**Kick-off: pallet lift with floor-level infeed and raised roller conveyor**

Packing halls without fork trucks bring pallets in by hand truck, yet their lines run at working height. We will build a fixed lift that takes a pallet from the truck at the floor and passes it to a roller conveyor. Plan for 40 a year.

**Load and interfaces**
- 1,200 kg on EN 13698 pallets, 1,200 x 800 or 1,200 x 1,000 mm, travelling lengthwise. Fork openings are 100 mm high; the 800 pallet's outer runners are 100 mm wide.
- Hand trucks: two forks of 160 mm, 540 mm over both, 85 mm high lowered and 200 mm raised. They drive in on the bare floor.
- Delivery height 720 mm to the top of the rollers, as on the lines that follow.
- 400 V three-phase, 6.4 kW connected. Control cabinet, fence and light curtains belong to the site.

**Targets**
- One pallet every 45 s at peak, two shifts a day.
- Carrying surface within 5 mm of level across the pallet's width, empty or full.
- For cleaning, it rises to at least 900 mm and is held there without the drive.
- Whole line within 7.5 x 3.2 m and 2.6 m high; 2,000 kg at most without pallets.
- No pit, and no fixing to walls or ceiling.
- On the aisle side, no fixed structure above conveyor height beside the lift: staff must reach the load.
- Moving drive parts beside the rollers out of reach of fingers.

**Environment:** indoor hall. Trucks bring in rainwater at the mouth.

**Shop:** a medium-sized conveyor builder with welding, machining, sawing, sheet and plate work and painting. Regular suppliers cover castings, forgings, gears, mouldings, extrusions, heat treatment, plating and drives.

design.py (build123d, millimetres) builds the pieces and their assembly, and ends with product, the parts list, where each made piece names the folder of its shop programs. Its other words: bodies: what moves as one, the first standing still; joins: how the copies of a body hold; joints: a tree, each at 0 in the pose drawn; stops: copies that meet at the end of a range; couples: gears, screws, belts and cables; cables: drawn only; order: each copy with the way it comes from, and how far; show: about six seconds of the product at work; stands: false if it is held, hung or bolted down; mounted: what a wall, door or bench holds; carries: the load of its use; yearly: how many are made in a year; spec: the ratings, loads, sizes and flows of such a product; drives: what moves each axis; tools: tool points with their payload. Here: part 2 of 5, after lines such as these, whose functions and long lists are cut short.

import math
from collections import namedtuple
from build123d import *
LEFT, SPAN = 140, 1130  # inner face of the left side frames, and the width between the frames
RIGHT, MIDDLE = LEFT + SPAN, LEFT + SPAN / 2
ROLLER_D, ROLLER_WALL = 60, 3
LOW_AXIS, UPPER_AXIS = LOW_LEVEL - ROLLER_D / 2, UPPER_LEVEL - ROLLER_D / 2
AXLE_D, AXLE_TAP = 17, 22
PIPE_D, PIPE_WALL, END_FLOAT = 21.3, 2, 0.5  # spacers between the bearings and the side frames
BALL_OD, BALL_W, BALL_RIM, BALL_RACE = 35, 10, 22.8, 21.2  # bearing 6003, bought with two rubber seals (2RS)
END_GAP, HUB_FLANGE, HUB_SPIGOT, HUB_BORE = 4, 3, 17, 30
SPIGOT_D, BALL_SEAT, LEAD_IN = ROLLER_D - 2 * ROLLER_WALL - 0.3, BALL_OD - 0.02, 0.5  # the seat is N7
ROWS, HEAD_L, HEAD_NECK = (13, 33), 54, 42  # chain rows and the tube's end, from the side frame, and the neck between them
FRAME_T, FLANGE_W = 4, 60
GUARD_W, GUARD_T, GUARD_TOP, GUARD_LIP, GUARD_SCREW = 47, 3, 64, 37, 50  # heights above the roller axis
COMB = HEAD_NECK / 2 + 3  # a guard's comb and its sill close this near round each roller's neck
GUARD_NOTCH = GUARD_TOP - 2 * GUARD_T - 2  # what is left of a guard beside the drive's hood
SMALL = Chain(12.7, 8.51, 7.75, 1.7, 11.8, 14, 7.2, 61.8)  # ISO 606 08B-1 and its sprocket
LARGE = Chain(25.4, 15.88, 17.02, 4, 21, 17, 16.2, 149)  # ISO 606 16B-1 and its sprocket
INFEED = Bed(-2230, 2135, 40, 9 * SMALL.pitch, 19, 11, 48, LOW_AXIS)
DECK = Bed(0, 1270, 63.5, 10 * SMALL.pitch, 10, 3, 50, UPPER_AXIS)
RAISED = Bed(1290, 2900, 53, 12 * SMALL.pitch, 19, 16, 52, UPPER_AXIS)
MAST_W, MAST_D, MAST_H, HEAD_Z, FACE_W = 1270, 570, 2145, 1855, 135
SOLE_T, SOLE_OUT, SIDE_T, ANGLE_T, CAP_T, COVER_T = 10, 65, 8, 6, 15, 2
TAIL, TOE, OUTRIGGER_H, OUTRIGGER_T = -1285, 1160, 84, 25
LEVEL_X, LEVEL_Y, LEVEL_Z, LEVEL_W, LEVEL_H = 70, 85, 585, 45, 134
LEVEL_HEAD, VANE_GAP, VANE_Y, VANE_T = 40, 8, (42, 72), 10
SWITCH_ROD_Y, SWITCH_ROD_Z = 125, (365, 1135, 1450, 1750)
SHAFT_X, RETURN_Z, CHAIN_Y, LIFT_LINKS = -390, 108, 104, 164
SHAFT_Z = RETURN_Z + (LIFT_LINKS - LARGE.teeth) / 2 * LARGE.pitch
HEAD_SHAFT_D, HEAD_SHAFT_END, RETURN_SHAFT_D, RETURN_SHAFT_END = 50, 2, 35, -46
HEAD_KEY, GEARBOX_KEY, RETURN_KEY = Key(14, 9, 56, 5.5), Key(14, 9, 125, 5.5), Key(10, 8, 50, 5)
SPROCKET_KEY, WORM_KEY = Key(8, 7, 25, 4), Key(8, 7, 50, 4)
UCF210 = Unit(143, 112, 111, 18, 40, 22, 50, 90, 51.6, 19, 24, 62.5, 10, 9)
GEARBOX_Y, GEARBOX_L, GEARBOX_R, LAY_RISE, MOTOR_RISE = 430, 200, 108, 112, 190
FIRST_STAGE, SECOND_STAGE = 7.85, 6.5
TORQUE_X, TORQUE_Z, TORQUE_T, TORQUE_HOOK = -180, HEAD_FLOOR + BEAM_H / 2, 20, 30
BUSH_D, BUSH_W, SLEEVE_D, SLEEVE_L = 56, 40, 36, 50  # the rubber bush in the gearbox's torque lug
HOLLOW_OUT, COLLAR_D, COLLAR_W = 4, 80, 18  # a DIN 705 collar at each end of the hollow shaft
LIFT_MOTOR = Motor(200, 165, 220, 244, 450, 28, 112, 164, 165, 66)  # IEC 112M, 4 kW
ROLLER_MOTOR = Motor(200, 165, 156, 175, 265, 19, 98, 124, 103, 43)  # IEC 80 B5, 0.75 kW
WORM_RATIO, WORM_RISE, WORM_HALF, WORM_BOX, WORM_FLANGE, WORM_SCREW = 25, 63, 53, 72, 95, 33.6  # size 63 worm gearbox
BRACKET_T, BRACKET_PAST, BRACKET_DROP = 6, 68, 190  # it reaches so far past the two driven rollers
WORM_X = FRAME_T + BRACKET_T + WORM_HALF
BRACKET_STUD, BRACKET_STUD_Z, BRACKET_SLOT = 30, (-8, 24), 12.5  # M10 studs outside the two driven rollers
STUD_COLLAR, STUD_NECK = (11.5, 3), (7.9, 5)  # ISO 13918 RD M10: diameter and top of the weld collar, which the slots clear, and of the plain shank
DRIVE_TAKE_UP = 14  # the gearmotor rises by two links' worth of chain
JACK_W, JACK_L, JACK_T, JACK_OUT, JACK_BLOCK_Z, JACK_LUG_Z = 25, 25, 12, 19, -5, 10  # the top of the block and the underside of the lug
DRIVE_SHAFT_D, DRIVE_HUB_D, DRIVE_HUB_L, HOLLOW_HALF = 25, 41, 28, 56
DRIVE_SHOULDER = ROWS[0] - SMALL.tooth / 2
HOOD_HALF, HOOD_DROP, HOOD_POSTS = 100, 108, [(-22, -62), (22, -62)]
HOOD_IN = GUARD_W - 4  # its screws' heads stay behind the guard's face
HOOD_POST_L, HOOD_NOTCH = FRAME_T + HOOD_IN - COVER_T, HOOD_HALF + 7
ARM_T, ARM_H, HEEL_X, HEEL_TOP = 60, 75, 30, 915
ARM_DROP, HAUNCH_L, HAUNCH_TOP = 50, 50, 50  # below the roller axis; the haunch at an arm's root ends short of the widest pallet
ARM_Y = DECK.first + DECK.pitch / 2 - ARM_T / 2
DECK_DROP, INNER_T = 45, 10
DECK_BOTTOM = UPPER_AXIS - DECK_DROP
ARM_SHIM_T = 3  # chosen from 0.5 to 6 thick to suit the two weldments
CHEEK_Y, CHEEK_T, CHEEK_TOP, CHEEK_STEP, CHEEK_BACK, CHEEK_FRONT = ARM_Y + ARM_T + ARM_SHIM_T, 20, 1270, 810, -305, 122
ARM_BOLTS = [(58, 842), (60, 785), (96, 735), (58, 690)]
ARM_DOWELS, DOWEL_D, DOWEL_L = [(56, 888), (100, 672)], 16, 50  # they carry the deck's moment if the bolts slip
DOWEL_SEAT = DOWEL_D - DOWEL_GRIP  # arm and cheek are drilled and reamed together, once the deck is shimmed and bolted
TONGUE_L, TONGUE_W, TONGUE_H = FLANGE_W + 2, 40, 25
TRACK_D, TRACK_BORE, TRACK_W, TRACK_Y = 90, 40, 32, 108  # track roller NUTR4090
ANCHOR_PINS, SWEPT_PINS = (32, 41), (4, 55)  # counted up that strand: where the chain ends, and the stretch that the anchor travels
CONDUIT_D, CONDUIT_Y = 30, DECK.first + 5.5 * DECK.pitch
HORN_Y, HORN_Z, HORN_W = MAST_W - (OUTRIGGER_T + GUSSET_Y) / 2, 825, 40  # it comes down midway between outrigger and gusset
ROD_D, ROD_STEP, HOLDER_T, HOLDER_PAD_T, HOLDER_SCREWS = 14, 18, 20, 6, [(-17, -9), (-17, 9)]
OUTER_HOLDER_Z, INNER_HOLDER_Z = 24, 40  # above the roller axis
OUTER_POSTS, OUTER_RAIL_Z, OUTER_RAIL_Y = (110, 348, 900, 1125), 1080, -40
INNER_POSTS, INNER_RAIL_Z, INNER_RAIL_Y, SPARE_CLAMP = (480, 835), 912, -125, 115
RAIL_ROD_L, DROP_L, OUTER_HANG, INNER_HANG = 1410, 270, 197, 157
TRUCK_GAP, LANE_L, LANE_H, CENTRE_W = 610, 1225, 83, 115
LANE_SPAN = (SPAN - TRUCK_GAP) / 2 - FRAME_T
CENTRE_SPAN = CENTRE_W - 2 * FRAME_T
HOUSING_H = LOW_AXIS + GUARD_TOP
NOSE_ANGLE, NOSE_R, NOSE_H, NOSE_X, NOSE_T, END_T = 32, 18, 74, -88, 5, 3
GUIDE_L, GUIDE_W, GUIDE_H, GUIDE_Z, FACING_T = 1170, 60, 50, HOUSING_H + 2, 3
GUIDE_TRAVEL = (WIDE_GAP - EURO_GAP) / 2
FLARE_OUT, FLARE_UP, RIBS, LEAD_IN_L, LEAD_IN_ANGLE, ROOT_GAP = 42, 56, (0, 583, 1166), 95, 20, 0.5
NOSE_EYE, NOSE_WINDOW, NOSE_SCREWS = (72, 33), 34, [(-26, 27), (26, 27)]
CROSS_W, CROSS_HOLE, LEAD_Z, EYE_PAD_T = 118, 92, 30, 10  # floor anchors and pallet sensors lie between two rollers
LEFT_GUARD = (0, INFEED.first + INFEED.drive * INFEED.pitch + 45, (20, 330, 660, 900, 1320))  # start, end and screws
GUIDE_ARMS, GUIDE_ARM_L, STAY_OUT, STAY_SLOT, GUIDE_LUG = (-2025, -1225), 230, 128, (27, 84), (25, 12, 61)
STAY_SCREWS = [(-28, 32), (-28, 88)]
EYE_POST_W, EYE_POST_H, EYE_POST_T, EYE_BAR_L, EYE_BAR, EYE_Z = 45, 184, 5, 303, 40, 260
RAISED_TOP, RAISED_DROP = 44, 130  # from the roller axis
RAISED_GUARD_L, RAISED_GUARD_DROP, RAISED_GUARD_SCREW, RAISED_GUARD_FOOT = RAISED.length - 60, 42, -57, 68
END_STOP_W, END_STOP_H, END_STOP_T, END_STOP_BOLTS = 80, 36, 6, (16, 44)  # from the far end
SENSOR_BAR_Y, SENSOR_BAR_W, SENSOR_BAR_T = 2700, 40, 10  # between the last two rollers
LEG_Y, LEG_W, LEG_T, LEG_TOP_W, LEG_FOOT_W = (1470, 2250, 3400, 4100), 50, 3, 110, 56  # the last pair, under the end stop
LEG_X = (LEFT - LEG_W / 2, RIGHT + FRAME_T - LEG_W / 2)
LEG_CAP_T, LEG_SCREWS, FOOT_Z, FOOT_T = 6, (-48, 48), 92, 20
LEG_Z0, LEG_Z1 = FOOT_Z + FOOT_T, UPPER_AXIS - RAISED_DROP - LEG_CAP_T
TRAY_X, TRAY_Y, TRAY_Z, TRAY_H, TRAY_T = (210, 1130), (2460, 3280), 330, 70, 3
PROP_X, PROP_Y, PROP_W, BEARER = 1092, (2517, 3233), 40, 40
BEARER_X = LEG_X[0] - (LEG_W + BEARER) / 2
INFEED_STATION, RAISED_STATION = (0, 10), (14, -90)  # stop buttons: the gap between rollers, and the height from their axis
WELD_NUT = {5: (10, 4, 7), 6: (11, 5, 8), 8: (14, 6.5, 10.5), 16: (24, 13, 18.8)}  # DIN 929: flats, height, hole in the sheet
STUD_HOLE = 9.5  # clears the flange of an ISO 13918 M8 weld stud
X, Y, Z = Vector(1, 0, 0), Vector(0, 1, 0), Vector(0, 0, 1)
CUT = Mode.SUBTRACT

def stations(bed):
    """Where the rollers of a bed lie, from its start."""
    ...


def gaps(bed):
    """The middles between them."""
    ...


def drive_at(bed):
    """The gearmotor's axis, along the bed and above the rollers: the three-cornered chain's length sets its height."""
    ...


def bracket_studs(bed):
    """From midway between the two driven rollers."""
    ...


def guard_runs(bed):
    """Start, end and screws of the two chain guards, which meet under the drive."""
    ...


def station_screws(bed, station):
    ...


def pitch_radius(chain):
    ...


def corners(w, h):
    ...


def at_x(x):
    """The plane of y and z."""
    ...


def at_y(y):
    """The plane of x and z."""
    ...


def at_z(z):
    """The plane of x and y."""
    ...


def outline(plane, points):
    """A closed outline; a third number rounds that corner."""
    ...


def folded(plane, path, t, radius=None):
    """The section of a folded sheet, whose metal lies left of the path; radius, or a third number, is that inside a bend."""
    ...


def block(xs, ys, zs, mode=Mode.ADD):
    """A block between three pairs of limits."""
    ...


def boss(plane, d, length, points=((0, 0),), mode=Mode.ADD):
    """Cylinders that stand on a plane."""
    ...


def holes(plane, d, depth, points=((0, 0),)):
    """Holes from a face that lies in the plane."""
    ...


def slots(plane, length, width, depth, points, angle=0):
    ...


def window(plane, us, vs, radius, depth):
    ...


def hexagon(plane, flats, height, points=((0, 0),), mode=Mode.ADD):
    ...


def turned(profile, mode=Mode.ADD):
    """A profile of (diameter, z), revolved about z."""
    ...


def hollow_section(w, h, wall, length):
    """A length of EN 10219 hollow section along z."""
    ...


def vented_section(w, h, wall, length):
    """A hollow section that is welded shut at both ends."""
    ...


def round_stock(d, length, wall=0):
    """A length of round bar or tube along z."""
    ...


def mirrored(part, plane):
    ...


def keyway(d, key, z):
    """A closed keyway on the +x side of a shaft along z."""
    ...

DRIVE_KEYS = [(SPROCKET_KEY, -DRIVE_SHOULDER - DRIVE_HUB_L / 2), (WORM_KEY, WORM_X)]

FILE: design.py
# ================================================================ deck
def make_cantilever_arm():
    with BuildPart() as arm:  # lies between two rollers
        top, neck, tongue, back = ARM_H - ARM_DROP, RIGHT - TONGUE_L, 20, LEFT - INNER_T
        edge = [(HEEL_X, -ARM_DROP), (MIDDLE, -ARM_DROP), (neck - 60, -DECK_DROP), (neck, -tongue), (neck, tongue), (neck - 30, top),
                (LEFT + HAUNCH_L, top, 40), (LEFT, HAUNCH_TOP), (back, HAUNCH_TOP), (back, 90), (85, HEEL_TOP - UPPER_AXIS, 10), (HEEL_X, HEEL_TOP - UPPER_AXIS, 10)]
        extrude(outline(at_y(0), edge), ARM_T, dir=Y)
        holes(at_y(0), 20, ARM_T, [(x, z - UPPER_AXIS) for x, z in ARM_BOLTS])
        holes(at_y(0), DOWEL_SEAT, ARM_T, [(x, z - UPPER_AXIS) for x, z in ARM_DOWELS])
    return arm.part


def make_arm_shim():
    with BuildPart() as shim:
        extrude(outline(at_y(0), [(HEEL_X, DECK_BOTTOM + 5, 3), (CHEEK_FRONT - 2, DECK_BOTTOM + 5, 3), (CHEEK_FRONT - 2, 780), (76, HEEL_TOP - 5, 3), (HEEL_X, HEEL_TOP - 5, 3)]), ARM_SHIM_T, dir=Y)
        holes(at_y(0), 22, ARM_SHIM_T, ARM_BOLTS + ARM_DOWELS)
    return shim.part


def make_level_vane():
    with BuildPart() as vane:  # stands before the middle of the level sensor's head at the upper level, and only there
        block((LEVEL_X + LEVEL_HEAD / 2 + VANE_GAP, LEFT - INNER_T), VANE_Y, (-VANE_T / 2, VANE_T / 2))
    return vane.part


def make_arm_tongue():
    with BuildPart() as tongue:  # passes through a chain loop to the outer frame
        block((-TONGUE_L, 0), (-TONGUE_W / 2, TONGUE_W / 2), (-TONGUE_H / 2, TONGUE_H / 2))
    return tongue.part


def make_deck_inner_frame():
    with BuildPart() as frame:
        block((-INNER_T, 0), (OUTRIGGER_T + 7, DECK.length - OUTRIGGER_T - 7), (-DECK_DROP, GUARD_TOP))
        block((-INNER_T, 0), (HORN_Y - HORN_W / 2, DECK.length - OUTRIGGER_T - 7), (GUARD_TOP, HORN_Z + 60 - UPPER_AXIS))
        for y in (ARM_Y, MAST_W - ARM_Y - ARM_T):
            block((-INNER_T, 0), (y - 0.3, y + ARM_T + 0.3), (-DECK_DROP, HAUNCH_TOP + 1.5), CUT)
        for ys in ((0, ARM_Y), (MAST_W - ARM_Y, MAST_W)):  # room over the soles
            block((-INNER_T, 0), ys, (-DECK_DROP, -ROLLER_D / 2), CUT)
        holes(at_x(0), 11, INNER_T, [(y, 0) for y in stations(DECK)])
        holes(at_x(0), CONDUIT_D + 0.4, INNER_T, [(CONDUIT_Y, 0)])
        holes(at_x(0), 5, INNER_T, [(y - v, INNER_HOLDER_Z + w) for y in INNER_POSTS for v, w in HOLDER_SCREWS] + [(HORN_Y, HORN_Z - UPPER_AXIS + side * 45) for side in (-1, 1)])
    return frame.part


def make_deck_outer_frame():
    with BuildPart() as frame:
        extrude(folded(at_y(0), [(FRAME_T - FLANGE_W, -DECK_DROP), (FRAME_T, -DECK_DROP), (FRAME_T, GUARD_TOP)], FRAME_T), DECK.length, dir=Y)
        holes(at_x(0), 11, FRAME_T, [(y, 0) for y in stations(DECK)])
        holes(at_x(0), CONDUIT_D + 0.4, FRAME_T, [(CONDUIT_Y, 0)])
        holes(at_x(0), 6.6, FRAME_T, [(y, GUARD_SCREW) for run in guard_runs(DECK) for y in run[2]])
    return frame.part


def end_cap(height):
    with BuildPart() as cap:
        extrude(outline(at_y(0), [(-GUARD_W, 0, 2), (FRAME_T, 0, 2), (FRAME_T, height, 2), (-GUARD_W, height, 2)]), END_T, dir=Y)
    return cap.part


def make_deck_end_cap():
    return end_cap(DECK_DROP + GUARD_TOP)


def make_deck_conduit():
    return round_stock(CONDUIT_D, SPAN + INNER_T + FRAME_T + 10, 2)


def sill(length, height):
    """A strip on the frame's floor that shuts a guard's comb from below"""
    with BuildPart() as strip:
        block((-GUARD_T / 2, GUARD_T / 2), (0, length), (-height, -COMB - 1))
    return strip.part


CROSSINGS = [(ARM_Y + ARM_T / 2, TONGUE_W), (CONDUIT_Y, CONDUIT_D), (MAST_W - ARM_Y - ARM_T / 2, TONGUE_W)]  # what passes through the deck's guards, and its width


def make_deck_sill():
    with BuildPart() as strip:
        add(sill(DECK.length, DECK_DROP - FRAME_T))
        for y, width in CROSSINGS:
            block((-GUARD_T / 2, GUARD_T / 2), (y - width / 2, y + width / 2), (-COMB - 1, -CONDUIT_D / 2 - 2))
    return strip.part


def chain_guard(bed, start, end, screws, driven=True):
    """Covers the chains; its inner leg is a comb that reaches down between the rollers."""
    with BuildPart() as guard:
        middle, inner = drive_at(bed)[0] - start, at_x(-GUARD_W)
        extrude(folded(at_y(0), [(0, GUARD_LIP), (0, GUARD_TOP), (-GUARD_W, GUARD_TOP), (-GUARD_W, -COMB)], GUARD_T), end - start, dir=Y)
        slots(inner, 4 * COMB, 2 * COMB, GUARD_T, [(y - start, -COMB) for y in stations(bed) if start < y < end], 90)
        if driven:
            block((-GUARD_W, 0), (middle - HOOD_HALF - 1, middle + HOOD_HALF + 1), (GUARD_NOTCH, GUARD_TOP), CUT)
            block((-GUARD_T, 0), (middle - HOOD_NOTCH, middle + HOOD_NOTCH), (0, GUARD_NOTCH), CUT)
        for y, width in CROSSINGS:
            if bed is DECK and start < y < end:
                window(inner, (y - start - width / 2 - 2, y - start + width / 2 + 2), (-2 * COMB, CONDUIT_D / 2 + 2), 3, GUARD_T)
        holes(at_x(0), WELD_NUT[6][2], GUARD_T, [(y - start, GUARD_SCREW) for y in screws])
    return guard.part


def make_deck_entry_guard():
    return chain_guard(DECK, *guard_runs(DECK)[0])


def make_deck_exit_guard():
    return chain_guard(DECK, *guard_runs(DECK)[1])


# ================================================================ rods and clamps for the sensors
def make_rod_holder():
    with BuildPart() as holder:  # the rod stands along z, the frame lies behind it
        block((-HOLDER_T / 2, HOLDER_T / 2), (-25, 15), (-18, 18))
        holes(at_z(0), ROD_D + 0.1, 18)
        holes(at_x(0), 5.5, HOLDER_T, HOLDER_SCREWS)
        holes(at_y(15), 6, 15)
    return holder.part


def make_holder_pad():
    with BuildPart() as pad:
        block((0, HOLDER_PAD_T), (-25, 15), (-18, 18))
        holes(at_x(0), 5, HOLDER_PAD_T, HOLDER_SCREWS)
    return pad.part


def make_cross_clamp():
    with BuildPart() as clamp:  # the rail runs along y, the other rod along z
        block((-15, ROD_STEP + 15), (-12.5, 12.5), (-12.5, 12.5))
        holes(at_y(0), ROD_D + 0.1, 13)
        holes(at_z(0), ROD_D + 0.1, 13, [(ROD_STEP, 0)])
        for x in (-15, ROD_STEP + 15):
            holes(at_x(x), 6, 15)
    return clamp.part


ROD_PAST = 20  # a post stands this far out of the middle of its holder and of its clamp


def make_outer_post():
    return round_stock(ROD_D, OUTER_RAIL_Z - UPPER_AXIS - OUTER_HOLDER_Z + 2 * ROD_PAST)


def make_inner_post():
    return round_stock(ROD_D, INNER_RAIL_Z - UPPER_AXIS - INNER_HOLDER_Z + 2 * ROD_PAST)


def make_sensor_rail():
    return round_stock(ROD_D, RAIL_ROD_L)


def make_drop_rod():
    return round_stock(ROD_D, DROP_L)


def make_switch_rod():
    return round_stock(ROD_D, SWITCH_ROD_Z[-1] - SWITCH_ROD_Z[0] + 2 * ROD_PAST)


# ================================================================ rollers and their drives
HUB_L = END_GAP + HUB_FLANGE


def make_roller_tube():
    return round_stock(ROLLER_D, SPAN - HEAD_L - HUB_L, ROLLER_WALL)


def make_cross_roller_tube():
    return round_stock(ROLLER_D, SPAN - 2 * HEAD_L, ROLLER_WALL)


def make_lane_roller_tube():
    return round_stock(ROLLER_D, LANE_SPAN - HEAD_L - HUB_L, ROLLER_WALL)


def make_centre_roller_tube():
    return round_stock(ROLLER_D, CENTRE_SPAN - 2 * HUB_L, ROLLER_WALL)


def make_roller_hub():
    with BuildPart() as hub:
        end = HUB_FLANGE + HUB_SPIGOT
        turned([(BALL_OD + 1, 0), (ROLLER_D - 1, 0), (ROLLER_D, 0.5), (ROLLER_D, HUB_FLANGE), (SPIGOT_D, HUB_FLANGE), (SPIGOT_D, end - 1), (SPIGOT_D - 2, end),
                (HUB_BORE, end), (HUB_BORE, BALL_W), (BALL_SEAT, BALL_W), (BALL_SEAT, 0.5)])
    return hub.part


def axle(length):
    with BuildPart() as bar:  # ground bar, h6, on which the bearings slide
        add(round_stock(AXLE_D, length))
        for z in (0, length):
            holes(at_z(z), 10, AXLE_TAP)
    return bar.part


def make_roller_axle():
    return axle(SPAN)


def make_lane_axle():
    return axle(LANE_SPAN)


def make_centre_axle():
    return axle(CENTRE_SPAN)


def make_axle_spacer():
    return round_stock(PIPE_D, END_GAP - END_FLOAT, PIPE_WALL)


def drive_bracket(bed):
    with BuildPart() as bracket:  # about the gearbox's axis; a jack screw raises it in its slots to tension the chain
        shoulder, rise, half = -WORM_BOX - 3, drive_at(bed)[1], bed.pitch / 2 + BRACKET_PAST
        extrude(folded(at_z(-BRACKET_DROP), [(105, half), (0, half), (0, -half), (105, -half)], BRACKET_T, 8), BRACKET_DROP + shoulder, dir=Z)
        extrude(outline(at_y(0), [(40, -BRACKET_DROP), (105, -BRACKET_DROP), (105, shoulder - 15)]), half, both=True, mode=CUT)
        extrude(outline(at_x(0), [(-88, shoulder), (88, shoulder), (48, 56, 15), (-48, 56, 15)]), BRACKET_T, dir=X)
        holes(at_x(0), 46, BRACKET_T)
        holes(at_x(0), 9, BRACKET_T, corners(2 * WORM_SCREW, 2 * WORM_SCREW))
        holes(at_x(0), 6, BRACKET_T, HOOD_POSTS)
        slots(at_x(0), BRACKET_SLOT + DRIVE_TAKE_UP, BRACKET_SLOT, BRACKET_T, [(v, w - rise - DRIVE_TAKE_UP / 2) for v, w in bracket_studs(bed)], 90)
        slots(at_x(0), 128, 28, BRACKET_T, [(side * bed.pitch / 2, -rise - 50) for side in (-1, 1)], 90)  # a socket reaches two axle screws
        window(at_x(0), (-JACK_W / 2 - 6, JACK_W / 2 + 6), (-BRACKET_DROP - 10, JACK_BLOCK_Z + 7 - rise), 3, BRACKET_T)
    return bracket.part


def make_jack_block():
    with BuildPart() as rest:  # on the side frame
        block((0, BRACKET_T + JACK_L), (-JACK_W / 2, JACK_W / 2), (-JACK_T, 0))
    return rest.part


def make_jack_lug():
    with BuildPart() as lug:  # on the drive's bracket
        block((BRACKET_T, BRACKET_T + JACK_L), (-JACK_W / 2, JACK_W / 2), (0, JACK_T))
        holes(at_z(0), 8, JACK_T, [(JACK_OUT, 0)])
    return lug.part


def make_infeed_drive_bracket():
    return drive_bracket(INFEED)


def make_deck_drive_bracket():
    return drive_bracket(DECK)


def make_raised_drive_bracket():
    return drive_bracket(RAISED)


GROOVE_Z, GROOVE_D, GROOVE_W = WORM_X + HOLLOW_HALF + 0.2, 23.9, 1.3  # DIN 471
DRIVE_END, DRIVE_COLLAR, DRIVE_FIT = GROOVE_Z + GROOVE_W + 3, WORM_X - HOLLOW_HALF, DRIVE_SHAFT_D - 0.02


def make_drive_shaft():
    with BuildPart() as shaft:  # z runs outward from the side frame
        tip = -DRIVE_SHOULDER - DRIVE_HUB_L
        turned([(0, tip), (DRIVE_FIT - 2, tip), (DRIVE_FIT, tip + 1), (DRIVE_FIT, -DRIVE_SHOULDER), (32, -DRIVE_SHOULDER), (32, DRIVE_COLLAR),
                (DRIVE_FIT, DRIVE_COLLAR), (DRIVE_FIT, GROOVE_Z), (GROOVE_D, GROOVE_Z), (GROOVE_D, GROOVE_Z + GROOVE_W), (DRIVE_FIT, GROOVE_Z + GROOVE_W),
                (DRIVE_FIT, DRIVE_END - 1), (DRIVE_FIT - 2, DRIVE_END), (0, DRIVE_END)])
        for key, z in DRIVE_KEYS:
            keyway(DRIVE_SHAFT_D, key, z)
    return shaft.part


def flange(a, b, path, t, relief):
    """A flange folded from the edge a to b of a sheet that lies on z = 0, left of that edge; path is (outward, up) from the edge."""
    a, b = Vector(*a), Vector(*b)
    along = (b - a).normalized()
    plane = Plane(b - along * relief, along.cross(Z), -along)
    extrude(folded(plane, [(-2, 0), *path], t), (b - a).length - 2 * relief, dir=-along)


def make_chain_hood():
    with BuildPart() as hood:  # about the gearbox's axis; its walls stand along z, toward the bracket
        rim = [(HOOD_HALF, -HOOD_DROP), (32, 42), (-32, 42), (-HOOD_HALF, -HOOD_DROP)]
        extrude(outline(at_z(0), rim), COVER_T, dir=Z)
        for a, b in zip(rim, rim[1:]):
            flange(a, b, [(5, 0), (5, HOOD_IN - 2)], COVER_T, 1)
        holes(at_z(0), 6.6, COVER_T, HOOD_POSTS)
    return hood.part


# ================================================================ infeed
def lane_housing(*drilled):
    """An outer lane and the side frame behind it, in one sheet; the chain side is x = 0."""
    with BuildPart() as lane:
        inner = -LANE_SPAN - FRAME_T
        extrude(folded(at_y(0), [(inner, LANE_H), (inner, 0), (FRAME_T, 0), (FRAME_T, HOUSING_H)], FRAME_T), INFEED.length, dir=Y)
        block((inner, -FLANGE_W), (LANE_L, INFEED.length), (0, LANE_H), CUT)
        holes(at_x(0), 11, LANE_SPAN + FRAME_T, [(y, LOW_AXIS) for y in stations(INFEED)])
        for d, points in drilled:
            holes(at_x(0), d, FRAME_T, [(y, LOW_AXIS + z) for y, z in points])
    return lane.part


def make_right_lane():
    return lane_housing((6.6, [(y, GUARD_SCREW) for run in guard_runs(INFEED) for y in run[2]]))


def make_left_lane():
    guard, lead = [(y, GUARD_SCREW) for y in LEFT_GUARD[2]], [(gaps(INFEED)[-2], LEAD_Z - LOW_AXIS)]
    return mirrored(lane_housing((6.6, guard), (4, station_screws(INFEED, INFEED_STATION)), (18, lead)), Plane.YZ)


def make_centre_lane():
    with BuildPart() as lane:
        half = CENTRE_W / 2
        extrude(folded(at_y(0), [(-half, LANE_H), (-half, 0), (half, 0), (half, LANE_H)], FRAME_T), LANE_L, dir=Y)
        holes(at_x(0), 11, half, [(y, LOW_AXIS) for y in stations(INFEED)[: INFEED.drive]])
    return lane.part


def make_cross_angle():
    with BuildPart() as angle:  # one stops the truck's wheels, one ties the far end
        extrude(folded(at_x(0), [(0, LANE_H), (0, 0), (CROSS_W, 0)], FRAME_T), SPAN - 2 * FLANGE_W, dir=X)
        holes(at_z(0), 13.5, FRAME_T, [(SPAN / 2 - FLANGE_W + side * 180, CROSS_HOLE) for side in (-1, 1)])  # for M12 floor anchors
        holes(at_y(0), 18, FRAME_T, [(SPAN / 2 - FLANGE_W, LEAD_Z)])
    return angle.part


def make_lane_end_cap():
    return end_cap(HOUSING_H)


NOSE_IN, NOSE_SLANT = -LANE_SPAN - FRAME_T - NOSE_T, math.radians(NOSE_ANGLE)


def nose_window(hand):
    """On the outside of a nose's slanted leg; hand is 1 for the right one."""
    along, out = Vector(hand * math.sin(NOSE_SLANT), -math.cos(NOSE_SLANT)), Vector(-hand * math.cos(NOSE_SLANT), -math.sin(NOSE_SLANT))
    return Plane(Vector(hand * NOSE_IN, -8, NOSE_EYE[1]) + along * NOSE_EYE[0], along * hand, out)


def make_right_nose():
    with BuildPart() as nose:
        apex = -8 - (NOSE_X - NOSE_IN) / math.tan(NOSE_SLANT)
        extrude(folded(at_z(0), [(NOSE_IN, 27), (NOSE_IN, -8), (NOSE_X, apex, NOSE_R), (NOSE_X, -END_T - NOSE_T), (0, -END_T - NOSE_T)], NOSE_T, 2 * NOSE_T), NOSE_H, dir=Z)
        holes(nose_window(1), NOSE_WINDOW, NOSE_T)
        holes(nose_window(1), 6.6, NOSE_T, NOSE_SCREWS)
    return nose.part


def make_left_nose():
    return mirrored(make_right_nose(), Plane.YZ)


def make_floor_tab():
    with BuildPart() as tab:  # takes an M12 floor anchor
        extrude(folded(at_y(-22), [(0, 36), (0, 0), (76, 0)], FRAME_T), 44, dir=Y)
        holes(at_z(0), 13.5, FRAME_T, [(50, 0)])
    return tab.part


def make_infeed_entry_guard():
    return chain_guard(INFEED, *guard_runs(INFEED)[0])


def make_infeed_exit_guard():
    return chain_guard(INFEED, *guard_runs(INFEED)[1])


def make_left_lane_guard():
    return mirrored(chain_guard(INFEED, *LEFT_GUARD, driven=False), Plane.YZ)


def make_left_sill():
    return sill(LEFT_GUARD[1], LOW_AXIS - FRAME_T)


def make_right_sill():
    return sill(INFEED.length, LOW_AXIS - FRAME_T)


def make_left_guard_cap():
    with BuildPart() as cap:  # shuts the left lane's chain box behind the first long roller
        extrude(outline(at_y(0), [(0, FRAME_T, 5), (GUARD_W, FRAME_T), (GUARD_W, HOUSING_H, 5), (0, HOUSING_H)]), END_T, dir=Y)
    return cap.part


def make_guide_tube():
    return hollow_section(GUIDE_W, GUIDE_H, 3, GUIDE_L)


FACING = [(0, 0), (0, GUIDE_H + 4), (FLARE_OUT, GUIDE_H + 4 + FLARE_UP)]


def make_guide_facing():
    with BuildPart() as facing:  # its flare takes a pallet that a fork lift sets down from above
        extrude(folded(at_y(0), FACING, FACING_T), GUIDE_L, dir=Y)
    return facing.part


def make_guide_rib():
    with BuildPart() as rib:
        lean = FLARE_UP / FLARE_OUT
        extrude(outline(at_y(0), [(6, 0), (GUIDE_W - 2, 0), (FLARE_OUT - 3, 4 + (FLARE_OUT - 3) * lean), (6, 4 + 6 * lean)]), FRAME_T, dir=Y)
    return rib.part


def make_lead_in_plate():
    with BuildPart() as plate:
        extrude(folded(at_y(0), [(0, END_T), *FACING[1:]], FACING_T), LEAD_IN_L, dir=Y)
        flare = Plane((0, 0, GUIDE_H + 4), (FLARE_OUT, 0, FLARE_UP), (-FLARE_UP, 0, FLARE_OUT))
        extrude(outline(flare, [(2, 0), (72, 0), (72, 17)]), FACING_T, both=True, mode=CUT)
    return plate.part


def make_right_lead_in_plate():
    return mirrored(make_lead_in_plate(), Plane.XZ)  # the left one's twin


def make_guide_arm():
    return hollow_section(60, 25, 2, GUIDE_ARM_L)


def make_guide_stay():
    with BuildPart() as stay:  # the arm slides on its top edge; the slot's ends are the settings for the two pallet widths
        extrude(folded(at_z(10), [(STAY_OUT - FRAME_T, 48), (STAY_OUT - FRAME_T, FRAME_T), (0, FRAME_T), (0, -40)], FRAME_T), GUIDE_Z - 10, dir=Z)
        holes(at_x(0), STUD_HOLE, FRAME_T, STAY_SCREWS)
        holes(at_y(0), 13, FRAME_T, [(58, 106)])
        slots(at_y(0), GUIDE_TRAVEL + 8, 8.5, FRAME_T, [(STAY_SLOT[0] + GUIDE_TRAVEL / 2, STAY_SLOT[1])])
    return stay.part


def make_left_guide_stay():
    return mirrored(make_guide_stay(), Plane.YZ)


def make_guide_lug():
    with BuildPart() as lug:  # under the arm; its screw clamps it to the back of the stay
        w, t, h = GUIDE_LUG
        block((-w / 2, w / 2), (0, t), (GUIDE_Z - h, GUIDE_Z))
        holes(at_y(0), 8, t, [(0, STAY_SLOT[1])])
    return lug.part


def make_eye_pad():
    with BuildPart() as pad:  # under a sensor that looks up between two rollers at the pallet's middle runner
        block((-35, 35), (-20, 20), (0, EYE_PAD_T))
        holes(at_z(0), 5, EYE_PAD_T, EYE_PAIR)
    return pad.part


def make_eye_post():
    with BuildPart() as post:
        extrude(outline(at_y(0), [(0, 0), (EYE_POST_W, 0), (EYE_POST_W, EYE_POST_H, 4), (0, EYE_POST_H, 4)]), EYE_POST_T, dir=Y)
    return post.part


EYE_AT = 68  # from the bar's nearer end


def make_eye_bar():
    with BuildPart() as bar:
        block((-10, 10), (-EYE_BAR / 2, EYE_BAR / 2), (0, EYE_BAR_L))
        holes(at_x(0), 5, 10, [(0, EYE_BAR_L - EYE_AT + side * 24) for side in (-1, 1)])
        holes(at_x(0), 18, 10, [(0, EYE_BAR_L - EYE_AT)])  # the sensor's trimmer is set through here
    return bar.part


# ================================================================ raised conveyor
def make_raised_idle_frame():
    with BuildPart() as frame:
        bolts = FRAME_T - LEG_W / 2
        extrude(folded(at_y(0), [(FRAME_T - FLANGE_W, -RAISED_DROP), (FRAME_T, -RAISED_DROP), (FRAME_T, RAISED_TOP), (GUARD_T - GUARD_W, RAISED_TOP)], FRAME_T), RAISED.length, dir=Y)
        holes(at_x(0), 11, FRAME_T, [(y, 0) for y in stations(RAISED)])
        holes(at_z(-RAISED_DROP), 9, FRAME_T, [(bolts, y + v - RAISED.start) for y in LEG_Y for v in LEG_SCREWS] + [(bolts, SENSOR_BAR_Y)])
        holes(at_z(RAISED_TOP), 9, FRAME_T, [(bolts, RAISED.length - v) for v in END_STOP_BOLTS])
    return frame.part


RAISED_GUARD_SCREWS = gaps(RAISED)[::3] + gaps(RAISED)[-1:]


def make_raised_drive_frame():
    with BuildPart() as frame:  # its top flange covers the chains
        add(make_raised_idle_frame())
        middle = drive_at(RAISED)[0]
        block((-FLANGE_W, FRAME_T), (middle - HOOD_NOTCH, middle + HOOD_NOTCH), (RAISED_TOP - 10, RAISED_TOP), CUT)
        holes(at_x(0), 6.6, FRAME_T, [(y, RAISED_GUARD_SCREW) for y in RAISED_GUARD_SCREWS])
        holes(at_x(0), 4, FRAME_T, station_screws(RAISED, RAISED_STATION))
    return frame.part


def make_raised_sill():
    with BuildPart() as strip:  # hangs from the top flange to meet the guard's comb, and rises before the drive's hood
        middle = drive_at(RAISED)[0]
        block((0, GUARD_T), (0, RAISED_GUARD_L), (COMB + 1, RAISED_TOP))
        block((0, GUARD_T), (middle - HOOD_NOTCH, middle + HOOD_NOTCH), (RAISED_TOP, GUARD_NOTCH))
    return strip.part


def make_raised_guard():
    with BuildPart() as guard:  # shuts the chains in from below, with a comb that reaches up between the rollers
        path = [(-GUARD_W, COMB), (-GUARD_W, -RAISED_GUARD_DROP), (-GUARD_T, -RAISED_GUARD_DROP), (-GUARD_T, -RAISED_GUARD_FOOT)]
        extrude(folded(at_y(0), path, GUARD_T), RAISED_GUARD_L, dir=Y)
        slots(at_x(-GUARD_W), 4 * COMB, 2 * COMB, GUARD_T, [(y, COMB) for y in stations(RAISED)], 90)
        holes(at_x(0), WELD_NUT[6][2], GUARD_T, [(y, RAISED_GUARD_SCREW) for y in RAISED_GUARD_SCREWS])
    return guard.part


def make_raised_guard_cap():
    with BuildPart() as cap:
        wall, floor, top = GUARD_T - GUARD_W, GUARD_T - RAISED_GUARD_DROP, RAISED_TOP - FRAME_T - 2
        extrude(outline(at_y(0), [(wall, floor, 4), (-2, floor, 3), (-2, top, 3), (wall + 1, top), (wall + 1, COMB), (wall, COMB - 4)]), END_T, dir=Y)
    return cap.part


def make_end_stop():
    with BuildPart() as stop:  # comes off where another conveyor follows
        extrude(folded(at_x(LEG_X[0] - 20), [(-END_STOP_W, END_STOP_H), (-END_STOP_W, 0), (0, 0)], END_STOP_T, 8), LEG_X[1] - LEG_X[0] + 40, dir=X)
        holes(at_z(0), 9, END_STOP_T, [(x, -v) for x in LEG_X for v in END_STOP_BOLTS])
    return stop.part


def make_sensor_bar():
    with BuildPart() as bar:  # ties the frames' far ends and carries the last pallet sensor
        block((LEG_X[0] - 20, LEG_X[1] + 20), (-SENSOR_BAR_W / 2, SENSOR_BAR_W / 2), (-SENSOR_BAR_T, 0))
        holes(at_z(0), 8, SENSOR_BAR_T, [(x, 0) for x in LEG_X])
        holes(at_z(0), 5, SENSOR_BAR_T, [(MIDDLE + u, v) for u, v in EYE_PAIR])
    return bar.part


def make_leg():
    with BuildPart() as leg:  # a channel with a tapered web on z = 0; y is the foot's axis
        bend, height = 2 * LEG_T + 1, LEG_Z1 - LEG_Z0
        edge = LEG_FOOT_W / 2 - bend
        web = [(edge, 0), (edge, height), (LEG_FOOT_W - LEG_TOP_W - edge, height), (-edge, 0)]
        extrude(outline(at_z(0), web), LEG_T, dir=Z)
        for (a, b), relief in ((web[:2], 0), (web[2:], 1)):
            flange(a, b, [(bend, 0), (bend, LEG_W)], LEG_T, relief)
    return leg.part


def make_leg_cap():
    with BuildPart() as cap:
        with BuildSketch():
            RectangleRounded(LEG_W, 2 * LEG_TOP_W - LEG_FOOT_W, 3)
        extrude(amount=LEG_CAP_T)
        holes(at_z(0), 9, LEG_CAP_T, [(0, v) for v in LEG_SCREWS])
    return cap.part


def make_foot_plate():
    with BuildPart() as plate:
        with BuildSketch():
            RectangleRounded(LEG_W, LEG_FOOT_W, 5)
        extrude(amount=FOOT_T)
        holes(at_z(0), 16, FOOT_T)
    return plate.part


BEAM_L = LEG_X[1] - LEG_X[0] + LEG_W - 2 * LEG_T


def make_leg_beam():
    return vented_section(40, 60, 3, BEAM_L)


def make_leg_brace():
    return vented_section(30, 50, 2.5, BEAM_L)

def make_tray_bearer():
    with BuildPart() as bearer:
        start, half = LEG_Y[1] - BEARER, BEARER / 2
        extrude(folded(at_y(0), [(half, -BEARER), (half, 0), (-half, 0)], FRAME_T), LEG_Y[2] - start, dir=Y)
        holes(at_z(0), 6.6, FRAME_T, [(0, y - start) for y in PROP_Y])
    return bearer.part


def make_drip_tray():
    with BuildPart() as tray:
        w, length, lip = TRAY_X[1] - TRAY_X[0], TRAY_Y[1] - TRAY_Y[0], TRAY_X[0] - BEARER_X
        rim, slope = [(0, 0), (w, 0), (w, length), (0, length)], [(4, 0), (4 + TRAY_H, TRAY_H)]
        extrude(outline(at_z(0), rim), TRAY_T, dir=Z)
        for a, b in zip(rim, rim[1:]):
            flange(a, b, slope, TRAY_T, 0)
        flange(rim[3], rim[0], slope + [(lip + 18, TRAY_H)], TRAY_T, 0)
        holes(at_z(TRAY_H), 6.6, TRAY_T, [(-lip, y - TRAY_Y[0]) for y in PROP_Y])
    return tray.part


def make_tray_prop():
    return hollow_section(PROP_W, PROP_W, 3, TRAY_Z - LEG_Z0)


def make_prop_tie():
    return vented_section(30, 50, 2.5, PROP_Y[1] - PROP_Y[0] - PROP_W)


# ================================================================ bought: fasteners
PITCH = {4: 0.7, 5: 0.8, 6: 1, 8: 1.25, 10: 1.5, 12: 1.75, 14: 2, 16: 2, 20: 2.5}
HEXAGON = {4: (7, 2.8, 3.2), 5: (8, 3.5, 4.7), 6: (10, 4, 5.2), 8: (13, 5.3, 6.8), 10: (16, 6.4, 8.4), 12: (18, 7.5, 10.8), 14: (21, 8.8, 12.8), 16: (24, 10, 14.8), 20: (30, 12.5, 18)}  # flats, head, nut
SOCKET = {4: 3, 5: 4, 6: 5, 8: 6, 10: 8, 12: 10, 16: 14}


def hex_bolt(d, length):
    with BuildPart() as bolt:
        hexagon(at_z(0), *HEXAGON[d][:2])
        boss(at_z(-length), d, length)
    return bolt.part


def cap_screw(d, length):
    with BuildPart() as screw:
        boss(at_z(0), 1.5 * d + (d < 12), d)
        boss(at_z(-length), d, length)
        hexagon(at_z(d / 2), SOCKET[d], d, mode=CUT)
    return screw.part


def button_screw(d, length):
    with BuildPart() as screw:
        turned([(0, -length), (d, -length), (d, 0), (1.75 * d, 0), (1.6 * d, 0.24 * d), (0.8 * d, 0.55 * d), (0, 0.55 * d)])
        hexagon(at_z(0.2 * d), d / 2 + 1, d, mode=CUT)
    return screw.part


def set_screw(d, length):
    with BuildPart() as screw:
        turned([(0, 0), (d, 0), (d, 1 - length), (d - 2, -length), (0, -length)])
        hexagon(at_z(-3), d / 2, 3, mode=CUT)
    return screw.part


def nut(d):
    with BuildPart() as part:
        hexagon(at_z(0), HEXAGON[d][0], HEXAGON[d][2])
        holes(at_z(0), d, d)
    return part.part


LOCK_NUT = {4: 5, 5: 6.2, 6: 7, 8: 9.2, 10: 11.4, 20: 24}


def lock_nut(d):
    with BuildPart() as part:
        add(nut(d))
        turned([(d, HEXAGON[d][2]), (0.9 * HEXAGON[d][0], HEXAGON[d][2]), (0.8 * HEXAGON[d][0], LOCK_NUT[d]), (d, LOCK_NUT[d])])
    return part.part


def weld_nut(d):
    with BuildPart() as part:
        flats, height, hole = WELD_NUT[d]
        hexagon(at_z(0), flats, height)
        boss(at_z(-0.8), hole - 0.1, 0.8)
        holes(at_z(0), d, height)
    return part.part


def weld_stud(d, length):
    with BuildPart() as part:
        turned([(0, 0), (d + 1, 0), (d + 1, 1), (0.9 * d, 1), (0.9 * d, 2), (d, 2), (d, length - 0.7), (d - 1.4, length), (0, length)])
    return part.part


def drawn_arc_stud(d, length):
    with BuildPart() as part:  # as welded, with its collar
        (collar_d, collar_z), (neck_d, neck_z) = STUD_COLLAR, STUD_NECK
        turned([(0, 0), (collar_d, 0), (collar_d, collar_z), (neck_d, collar_z), (neck_d, neck_z), (d, neck_z), (d, length - 0.7), (d - 1.4, length), (0, length)])
    return part.part


WASHER = {8: (8.4, 16, 1.6), 10: (10.5, 20, 2)}  # ISO 7089: bore, outside, thickness


def washer(d):
    bore, outside, t = WASHER[d]
    return round_stock(outside, t, (outside - bore) / 2)


def dowel(d, length):
    with BuildPart() as pin:
        turned([(0, 0), (0.8 * d, 0), (d, d / 10), (d, length - d / 10), (0.8 * d, length), (0, length)])
    return pin.part


def make_shaft_collar():
    with BuildPart() as collar:
        add(round_stock(COLLAR_D, COLLAR_W, (COLLAR_D - HEAD_SHAFT_D) / 2))
        holes(at_x(COLLAR_D / 2), 10, COLLAR_D / 2, [(0, COLLAR_W / 2)])
    return collar.part


def stud(d, length):
    with BuildPart() as rod:
        boss(at_z(-length), d, length)
    return rod.part


def make_circlip():
    with BuildPart() as ring:
        boss(at_z(0), GROOVE_D + 4.8, 1.2, [(0, 0.6)])
        block((-6, 6), (-15.6, 0), (0, 1.2))
        holes(at_z(0), GROOVE_D, 1.2)
        block((-2, 2), (-16, 0), (0, 1.2), CUT)
        holes(at_z(0), 2, 1.2, [(-4, -13.6), (4, -13.6)])
    return ring.part


def make_hood_standoff():
    with BuildPart() as post:
        hexagon(at_z(0), 10, HOOD_POST_L)
        boss(at_z(-BRACKET_T), 6, BRACKET_T)
        holes(at_z(HOOD_POST_L), 6, 12)
    return post.part


def parallel_key(key):
    with BuildPart() as part:  # its bed is x = 0
        with BuildSketch(at_x(0)):
            SlotOverall(key.length, key.width, rotation=90)
        extrude(amount=key.height)
    return part.part


# ================================================================ bought: bearings, chains and sprockets
def make_bearing_inner_ring():
    with BuildPart() as ring:
        turned([(AXLE_D, 0.3), (AXLE_D + 0.6, 0), (BALL_RIM, 0), (BALL_RIM, BALL_W), (AXLE_D + 0.6, BALL_W), (AXLE_D, BALL_W - 0.3)])
        turned([(BALL_RACE, 3.5), (BALL_OD, 3.5), (BALL_OD, BALL_W - 3.5), (BALL_RACE, BALL_W - 3.5)], CUT)  # the ball race
    return ring.part


def make_bearing_outer_ring():
    with BuildPart() as ring:
        turned([(BALL_RIM + 0.1, 0), (BALL_OD - 0.6, 0), (BALL_OD, 0.3), (BALL_OD, BALL_W - 0.3), (BALL_OD - 0.6, BALL_W), (BALL_RIM + 0.1, BALL_W)])
        turned([(BALL_RACE + 0.1, 3.55), (BALL_RIM + 1, 3.55), (BALL_RIM + 1, BALL_W - 3.55), (BALL_RACE + 0.1, BALL_W - 3.55)])  # the row of balls
    return ring.part


def make_track_roller_inner_ring():
    with BuildPart() as ring:
        turned([(TRACK_BORE, 0), (58, 0), (58, 3), (50, 3), (50, TRACK_W - 3), (58, TRACK_W - 3), (58, TRACK_W), (TRACK_BORE, TRACK_W)])
    return ring.part


def make_track_roller_tyre():
    with BuildPart() as tyre:
        half = [(50.1, 3.1), (58.4, 3.1), (58.4, 1), (TRACK_D - 2, 1), (TRACK_D, 2)]
        turned(half + [(d, TRACK_W - z) for d, z in half[::-1]])
    return tyre.part


def unit_bolts(unit):
    return corners(unit.bolts, unit.bolts) if unit is UCF210 else [(side * unit.bolts / 2, 0) for side in (-1, 1)]


def unit_housing(unit):
    """A flanged bearing unit's casting with the insert's outer ring; its back seats on z = 0."""
    with BuildPart() as housing:
        ear = (unit.length - unit.bolts) / 2
        if unit is UCF210:
            edge = [(a * unit.length / 2, b * unit.length / 2, ear) for a, b in ((1, 1), (-1, 1), (-1, -1), (1, -1))]
        else:
            lean = math.asin((unit.width / 2 - ear) / (unit.bolts / 2))
            far, high = unit.width / 2 / math.sin(lean), unit.width / 2 / math.cos(lean)
            edge = [(far, 0, ear), (0, high, unit.width / 2), (-far, 0, ear), (0, -high, unit.width / 2)]
        extrude(outline(at_z(0), edge), unit.flange, dir=Z)
        turned([(0, unit.flange), (unit.width - 3, unit.flange), (0.92 * unit.width, unit.high, 2), (0, unit.high)])
        holes(at_z(0), unit.rim + 0.1, unit.high)
        holes(at_z(0), unit.seat - 4, unit.middle - unit.outer / 2)
        holes(at_z(unit.high), unit.seat - 4, unit.high - unit.middle - unit.outer / 2)
        holes(at_z(unit.middle), unit.rim + 8.1, 4.05)  # the ball race
        holes(at_z(0), 16, unit.flange, unit_bolts(unit))
        boss(at_y(unit.width / 2 + 9), 7, 14, [(0, unit.flange + 8)])  # grease nipple
    return housing.part


GRUB_ANGLES = (0, 120)


def grub_z(unit):
    return unit.middle - unit.short + unit.ring - unit.grub_in


def unit_ring(unit):
    with BuildPart() as ring:
        boss(at_z(unit.middle - unit.short), unit.rim, unit.ring)
        boss(at_z(unit.middle - 4), unit.rim + 8, 8)  # the row of balls
        holes(at_z(0), unit.bore, 2 * unit.ring)
        for turn in GRUB_ANGLES:
            boss(Plane(Rot(0, 0, turn) * at_x(0).location), unit.grub, unit.rim, [(0, grub_z(unit))], CUT)
    return ring.part


def teeth(chain, z):
    """A ring of ISO 606 teeth centred on z, with a gap toward +x."""
    seat, flank, r, tip = 0.505 * chain.roller + 0.05, 0.12 * chain.roller * (chain.teeth + 2), pitch_radius(chain), chain.tips / 2
    opening = math.radians(70 - 45 / chain.teeth)
    out = Vector(-math.cos(opening), math.sin(opening))
    root, centre = Vector(r, 0) + out * seat, Vector(r, 0) + out * (seat + flank)
    turn = math.atan2(centre.Y, centre.X) - math.acos((centre.length**2 + tip**2 - flank**2) / (2 * centre.length * tip))
    top = Vector(math.cos(turn), math.sin(turn)) * tip
    side = [root, centre + ((root + top) / 2 - centre).normalized() * flank, top]
    other = [Vector(p.X, -p.Y) for p in side]
    step = 360 / chain.teeth
    arcs = [other[::-1], (other[0], Vector(r - seat, 0), root), side, (top, Vector(tip, 0).rotate(Axis.Z, step / 2), other[2].rotate(Axis.Z, step))]
    with BuildSketch(at_z(z), mode=Mode.PRIVATE) as wheel:
        with BuildLine():
            for k in range(chain.teeth):
                for arc in arcs:
                    ThreePointArc(*[p.rotate(Axis.Z, k * step) for p in arc])
        make_face()
    extrude(wheel.sketch, chain.tooth / 2, both=True)


def keyed_bore(d, key, depth):
    holes(at_z(0), d, depth)
    block((0, d / 2 - key.sunk + key.height + 0.3), (-key.width / 2, key.width / 2), (-depth, depth), CUT)


def hub_sprocket(chain, bore, key, hub_d, hub_l):
    """Finished bored, with a keyway toward +x and a set screw opposite; the hub points along z."""
    with BuildPart() as sprocket:
        teeth(chain, 0)
        boss(at_z(-chain.tooth / 2), hub_d, hub_l)
        keyed_bore(bore, key, hub_l)
        holes(at_x(-hub_d / 2), 6, hub_d / 2, [(0, hub_l / 2)])
    return sprocket.part


def make_sprocket_head():
    with BuildPart() as head:  # weld-on double sprocket with a seat for a 6003; z runs inward from the side frame
        flange, end = HEAD_L - HUB_FLANGE, HEAD_L + 12
        turned([(BALL_SEAT, END_GAP), (42, END_GAP), (42, flange), (ROLLER_D, flange), (ROLLER_D, HEAD_L), (SPIGOT_D, HEAD_L), (SPIGOT_D, end),
                (HUB_BORE, end), (HUB_BORE, END_GAP + BALL_W), (BALL_SEAT, END_GAP + BALL_W)])
        for row in ROWS:
            teeth(SMALL, row)
        holes(at_z(END_GAP), BALL_SEAT, BALL_W)
        holes(at_z(0), HUB_BORE, end)
    return head.part


def chain_pins(chain, wheels):
    """The pins of a chain round equal sprockets, anticlockwise from where it leaves the first."""
    wheels, r = [Vector(*w) for w in wheels], pitch_radius(chain)
    runs = [b - a for a, b in zip(wheels, wheels[1:] + wheels[:1])]
    pins, s = [], 0
    for start, run, following in zip(wheels, runs, runs[1:] + runs[:1]):
        out, straight = run.normalized().cross(Z) * r, run.length / chain.pitch
        both = straight + run.get_angle(following) / 360 * chain.teeth
        while s < both - 1e-6:
            pins.append(start + run * min(s / straight, 1) + out.rotate(Axis.Z, max(s - straight, 0) * 360 / chain.teeth))
            s += 1
        s -= both
    return pins


def make_lift_chain():
    """From above the anchor's travel, over the head and round the return sprocket to below it."""
    pins = chain_pins(LARGE, [(0, 0), (0, SHAFT_Z - RETURN_Z)])
    pins = pins[SWEPT_PINS[1] :] + pins[: SWEPT_PINS[0] + 1]
    links = [Location((p + q) / 2, (0, 0, math.degrees(math.atan2(q.Y - p.Y, q.X - p.X)))) for p, q in zip(pins, pins[1:])]
    with BuildPart() as plate:
        with BuildSketch():
            SlotCenterToCenter(LARGE.pitch, LARGE.height)
        extrude(amount=LARGE.plate / 2, both=True)
    with BuildPart() as pin:
        half = [(0, LARGE.inner / 2 + 2 * LARGE.plate + 1.5), (8.28, LARGE.inner / 2 + 2 * LARGE.plate + 1.5), (8.28, LARGE.inner / 2 - 0.2), (LARGE.roller, LARGE.inner / 2 - 0.2)]
        turned(half + [(d, -z) for d, z in half[::-1]])
    with BuildPart() as chain:
        plates = [link * Pos(0, 0, side * ((LARGE.inner + LARGE.plate) / 2 + k % 2 * (LARGE.plate + 0.1))) * plate.part for k, link in enumerate(links, SWEPT_PINS[1]) for side in (-1, 1)]
        add(plates + [Pos(p) * pin.part for p in pins])
    return chain.part


def wrapped(wheels, r):
    """The area inside a band of radius r round the wheels."""
    with BuildSketch(mode=Mode.PRIVATE) as area:
        wheels = [Vector(*w) for w in wheels]
        outs = [(b - a).normalized().cross(Z) * r for a, b in zip(wheels, wheels[1:] + wheels[:1])]
        with BuildLine():
            for a, b, out, following in zip(wheels, wheels[1:] + wheels[:1], outs, outs[1:] + outs[:1]):
                Line(a + out, b + out)
                TangentArc(b + out, b + following, tangent=b - a)
        make_face()
    return area.sketch


def chain_loop(bed, drive=False):
    """An endless 08B-1 chain from roller to roller, or round the gearmotor too; its link plates are drawn as two bands"""
    wheels, r = [(0, 0), (bed.pitch, 0)] + [(bed.pitch / 2, drive_at(bed)[1])] * drive, pitch_radius(SMALL)
    with BuildPart() as loop:
        with BuildSketch(at_z(SMALL.inner / 2), at_z(-SMALL.inner / 2 - 2 * SMALL.plate)):
            add(wrapped(wheels, r + SMALL.height / 2))
            add(wrapped(wheels, r - SMALL.height / 2), mode=CUT)
        extrude(amount=2 * SMALL.plate)
        boss(at_z(-SMALL.inner / 2), SMALL.roller, SMALL.inner, [(p.X, p.Y) for p in chain_pins(SMALL, wheels)])
    return loop.part


# ================================================================ bought: gearmotors
def terminal_z(motor):
    return -45 - motor.box / 2 - 0.1 * motor.d


def motor_housing(motor):
    """The flange lies on z = 0, the motor runs to -z, the terminal box faces +y and its glands -x."""
    with BuildPart() as housing:
        turned([(0, 0), (motor.flange, 0), (motor.flange, -11), (0.68 * motor.flange, -11), (0.68 * motor.flange, -24), (0.94 * motor.d, -32), (0.94 * motor.d, -45), (0, -45)])
        with BuildSketch(at_z(-45)):
            Circle(0.44 * motor.d)
            with PolarLocations(0.45 * motor.d, 24):
                Rectangle(0.1 * motor.d, 3)
        extrude(amount=45 - motor.core)
        half, middle = motor.box / 2, terminal_z(motor)
        block((-half, half), (0.3 * motor.d, motor.box_top - 8), (middle - half, middle + half))
        block((-half - 2, half + 2), (motor.box_top - 8, motor.box_top), (middle - half - 2, middle + half + 2))
        hexagon(at_x(-half - 14), 24, 14, [(motor.box_top - 26, middle + side * 20) for side in (-1, 1)])
        hexagon(at_z(-17), 16, 6, corners(motor.bolts / math.sqrt(2), motor.bolts / math.sqrt(2)))
        boss(at_z(12 - motor.core), 0.78 * motor.d, motor.core - 48, mode=CUT)
        holes(at_z(0), motor.shaft + 0.1, motor.core)
    return housing.part


def motor_stator(motor):
    with BuildPart() as stator:  # laminations and winding heads
        bore, pack, front, back = 0.46 * motor.d + 1, 0.78 * motor.d, -40, 16 - motor.core
        turned([(bore, front - 20), (bore + 8, front), (pack - 12, front), (pack - 12, front - 20), (pack, front - 20), (pack, back + 20), (pack - 12, back + 20), (pack - 12, back), (bore + 8, back), (bore, back + 20)])
    return stator.part


def motor_rotor(motor, nose):
    """Shaft, cage and fan; nose is the profile of the worm or pinion in front."""
    with BuildPart() as rotor:
        fan = -motor.core - motor.brake_l - 18
        turned([(0, 10 - motor.length), (motor.shaft, 10 - motor.length), *nose])
        boss(at_z(36 - motor.core), 0.46 * motor.d, motor.core - 96)
        boss(at_z(12.1 - motor.core), motor.shaft + 8, motor.core - 48.2)
        with Locations((0, 0, fan)):
            with PolarLocations(0, 3):
                Box(0.8 * motor.d, 3, 22)
    return rotor.part


def motor_cowl(motor):
    with BuildPart() as cowl:
        turned([(0, -motor.length), (motor.d, -motor.length, 12), (motor.d, -motor.core), (motor.d - 3, -motor.core), (motor.d - 3, 1.5 - motor.length, 10.5), (0, 1.5 - motor.length)])
        for k in range(-3, 4):
            slots(at_z(-motor.length), motor.d * (0.72 - 0.03 * k * k), 7, 2, [(0, 0.09 * motor.d * k)])
    return cowl.part


def motor_brake(motor):
    """Coil body and armature of the spring-applied brake, on the motor's back shield."""
    with BuildPart() as brake:
        boss(at_z(-motor.core - motor.brake_l), motor.brake, motor.brake_l - 10.2)
        with Locations((0, 0, -motor.core - 6)):
            with PolarLocations(motor.brake / 2 - 7, 3):
                Cylinder(5, 12)
        holes(at_z(-motor.core), motor.shaft + 6, motor.brake_l)
    return brake.part


def brake_disc(motor):
    with BuildPart() as disc:
        boss(at_z(-motor.core - 10.1), motor.brake - 28, 10)
        holes(at_z(-motor.core), motor.shaft, 11)
    return disc.part


def make_lift_encoder():
    with BuildPart() as encoder:  # on the motor's tail, held by the cowl
        boss(at_z(1.5 - LIFT_MOTOR.length), 76, 52)
        holes(at_z(56 - LIFT_MOTOR.length), LIFT_MOTOR.shaft + 0.1, 48)
    return encoder.part


WHEEL_R, LAY_R = LAY_RISE * SECOND_STAGE / (SECOND_STAGE + 1), (MOTOR_RISE - LAY_RISE) * FIRST_STAGE / (FIRST_STAGE + 1)


def make_lift_gearbox():
    with BuildPart() as case:  # the hollow shaft lies along z, the motor's flange on z = 0, above it in y
        top, wall = MOTOR_RISE + 80, 8
        extrude(outline(at_z(12), [(-GEARBOX_R, -GEARBOX_R, 90), (GEARBOX_R, -GEARBOX_R, 90), (GEARBOX_R, LAY_RISE + 30, 90), (65, top, 40), (-65, top, 40), (-GEARBOX_R, LAY_RISE + 30, 90)]), GEARBOX_L - 12, dir=Z)
        boss(at_z(0), LIFT_MOTOR.flange, 12, [(0, MOTOR_RISE)])
        boss(at_z(0), 120, 12)
        lug = (TORQUE_X - SHAFT_X, TORQUE_Z - SHAFT_Z)
        extrude(outline(at_z(90), [(60, lug[1] - 28), (lug[0] + 30, lug[1] - 28, 25), (lug[0] + 30, lug[1] + 28, 20), (GEARBOX_R - 4, 30)]), 20, dir=Z)
        boss(at_z((GEARBOX_L - BUSH_W) / 2), BUSH_D + 24, BUSH_W, [lug])
        holes(at_z(GEARBOX_L / 2), BUSH_D, BUSH_W, [lug])
        inside = GEARBOX_R - wall
        extrude(outline(at_z(30), [(-inside, -inside, 82), (inside, -inside, 82), (inside, LAY_RISE + 28, 82), (59, top - wall, 32), (-59, top - wall, 32), (-inside, LAY_RISE + 28, 82)]), GEARBOX_L - 50, dir=Z, mode=CUT)
        holes(at_z(0), 70.1, GEARBOX_L)
        boss(at_z(18), 30.1, GEARBOX_L - 26, [(0, LAY_RISE)], CUT)
        holes(at_z(0), LIFT_MOTOR.shaft + 2, 31, [(0, MOTOR_RISE)])
    return case.part


def make_torque_bush():
    return round_stock(BUSH_D, BUSH_W, (BUSH_D - SLEEVE_D) / 2)


def make_torque_sleeve():
    return round_stock(SLEEVE_D, SLEEVE_L, (SLEEVE_D - 20.5) / 2)


def make_lift_output_wheel():
    with BuildPart() as wheel:
        boss(at_z(-HOLLOW_OUT), 70, GEARBOX_L + 2 * HOLLOW_OUT)
        boss(at_z(30.1), 82, GEARBOX_L - 50.2)
        boss(at_z(115), 2 * WHEEL_R - 0.5, 50)
        keyed_bore(HEAD_SHAFT_D, GEARBOX_KEY, 2 * GEARBOX_L)
    return wheel.part


def make_lift_layshaft():
    with BuildPart() as shaft:
        boss(at_z(18.1), 30, GEARBOX_L - 26.2)
        boss(at_z(40), 2 * LAY_R - 0.5, 28)
        boss(at_z(110), 2 * (LAY_RISE - WHEEL_R) - 0.5, 60)
    return shaft.part


def make_lift_motor_rotor():
    pinion = 2 * (MOTOR_RISE - LAY_RISE - LAY_R) - 0.5
    return motor_rotor(LIFT_MOTOR, [(LIFT_MOTOR.shaft, 34), (pinion, 38), (pinion, 70), (0, 70)])


def make_roller_motor_rotor():
    d = ROLLER_MOTOR.shaft
    return motor_rotor(ROLLER_MOTOR, [(d, WORM_FLANGE - 30), (27, WORM_FLANGE - 26), (27, WORM_FLANGE + 26), (d, WORM_FLANGE + 30), (d, WORM_FLANGE + 58), (0, WORM_FLANGE + 58)])


def make_worm_gearbox():
    with BuildPart() as case:  # the hollow shaft lies along x, the worm above it along y
        top, side = WORM_RISE + 39, WORM_HALF - 2
        extrude(outline(at_x(0), [(-WORM_BOX, -WORM_BOX, 8), (WORM_BOX, -WORM_BOX, 8), (WORM_BOX, top, 8), (-WORM_BOX, top, 8)]), side, both=True)
        for x in (-side, side):
            window(at_x(x), (8 - WORM_BOX, WORM_BOX - 8), (8 - WORM_BOX, top - 8), 6, 14)
        for x in (-24, -8, 8, 24):  # cooling ribs
            block((x - 5, x + 5), (-WORM_BOX, 6 - WORM_BOX), (10 - WORM_BOX, 26), CUT)
        boss(at_x(-WORM_HALF), 112, 2 * WORM_HALF)
        boss(at_y(WORM_FLANGE), 72, WORM_FLANGE + WORM_BOX + 2, [(0, WORM_RISE)])
        boss(at_y(WORM_FLANGE), ROLLER_MOTOR.flange, 10, [(0, WORM_RISE)])
        holes(at_x(0), 104, 18)
        holes(at_x(0), 40.1, WORM_HALF)
        boss(at_y(WORM_FLANGE), 32, WORM_FLANGE + 60, [(0, WORM_RISE)], CUT)
        for x in (-WORM_HALF, WORM_HALF):
            holes(at_x(x), 66, 5)  # the lip seals lie a little deep
            holes(at_x(x), 8, 14, corners(2 * WORM_SCREW, 2 * WORM_SCREW))
    return case.part


def make_worm_wheel():
    with BuildPart() as wheel:
        Cylinder(20, 2 * HOLLOW_HALF)
        Cylinder(49, 35.8)
        keyed_bore(DRIVE_SHAFT_D, WORM_KEY, HOLLOW_HALF)
    return wheel.part
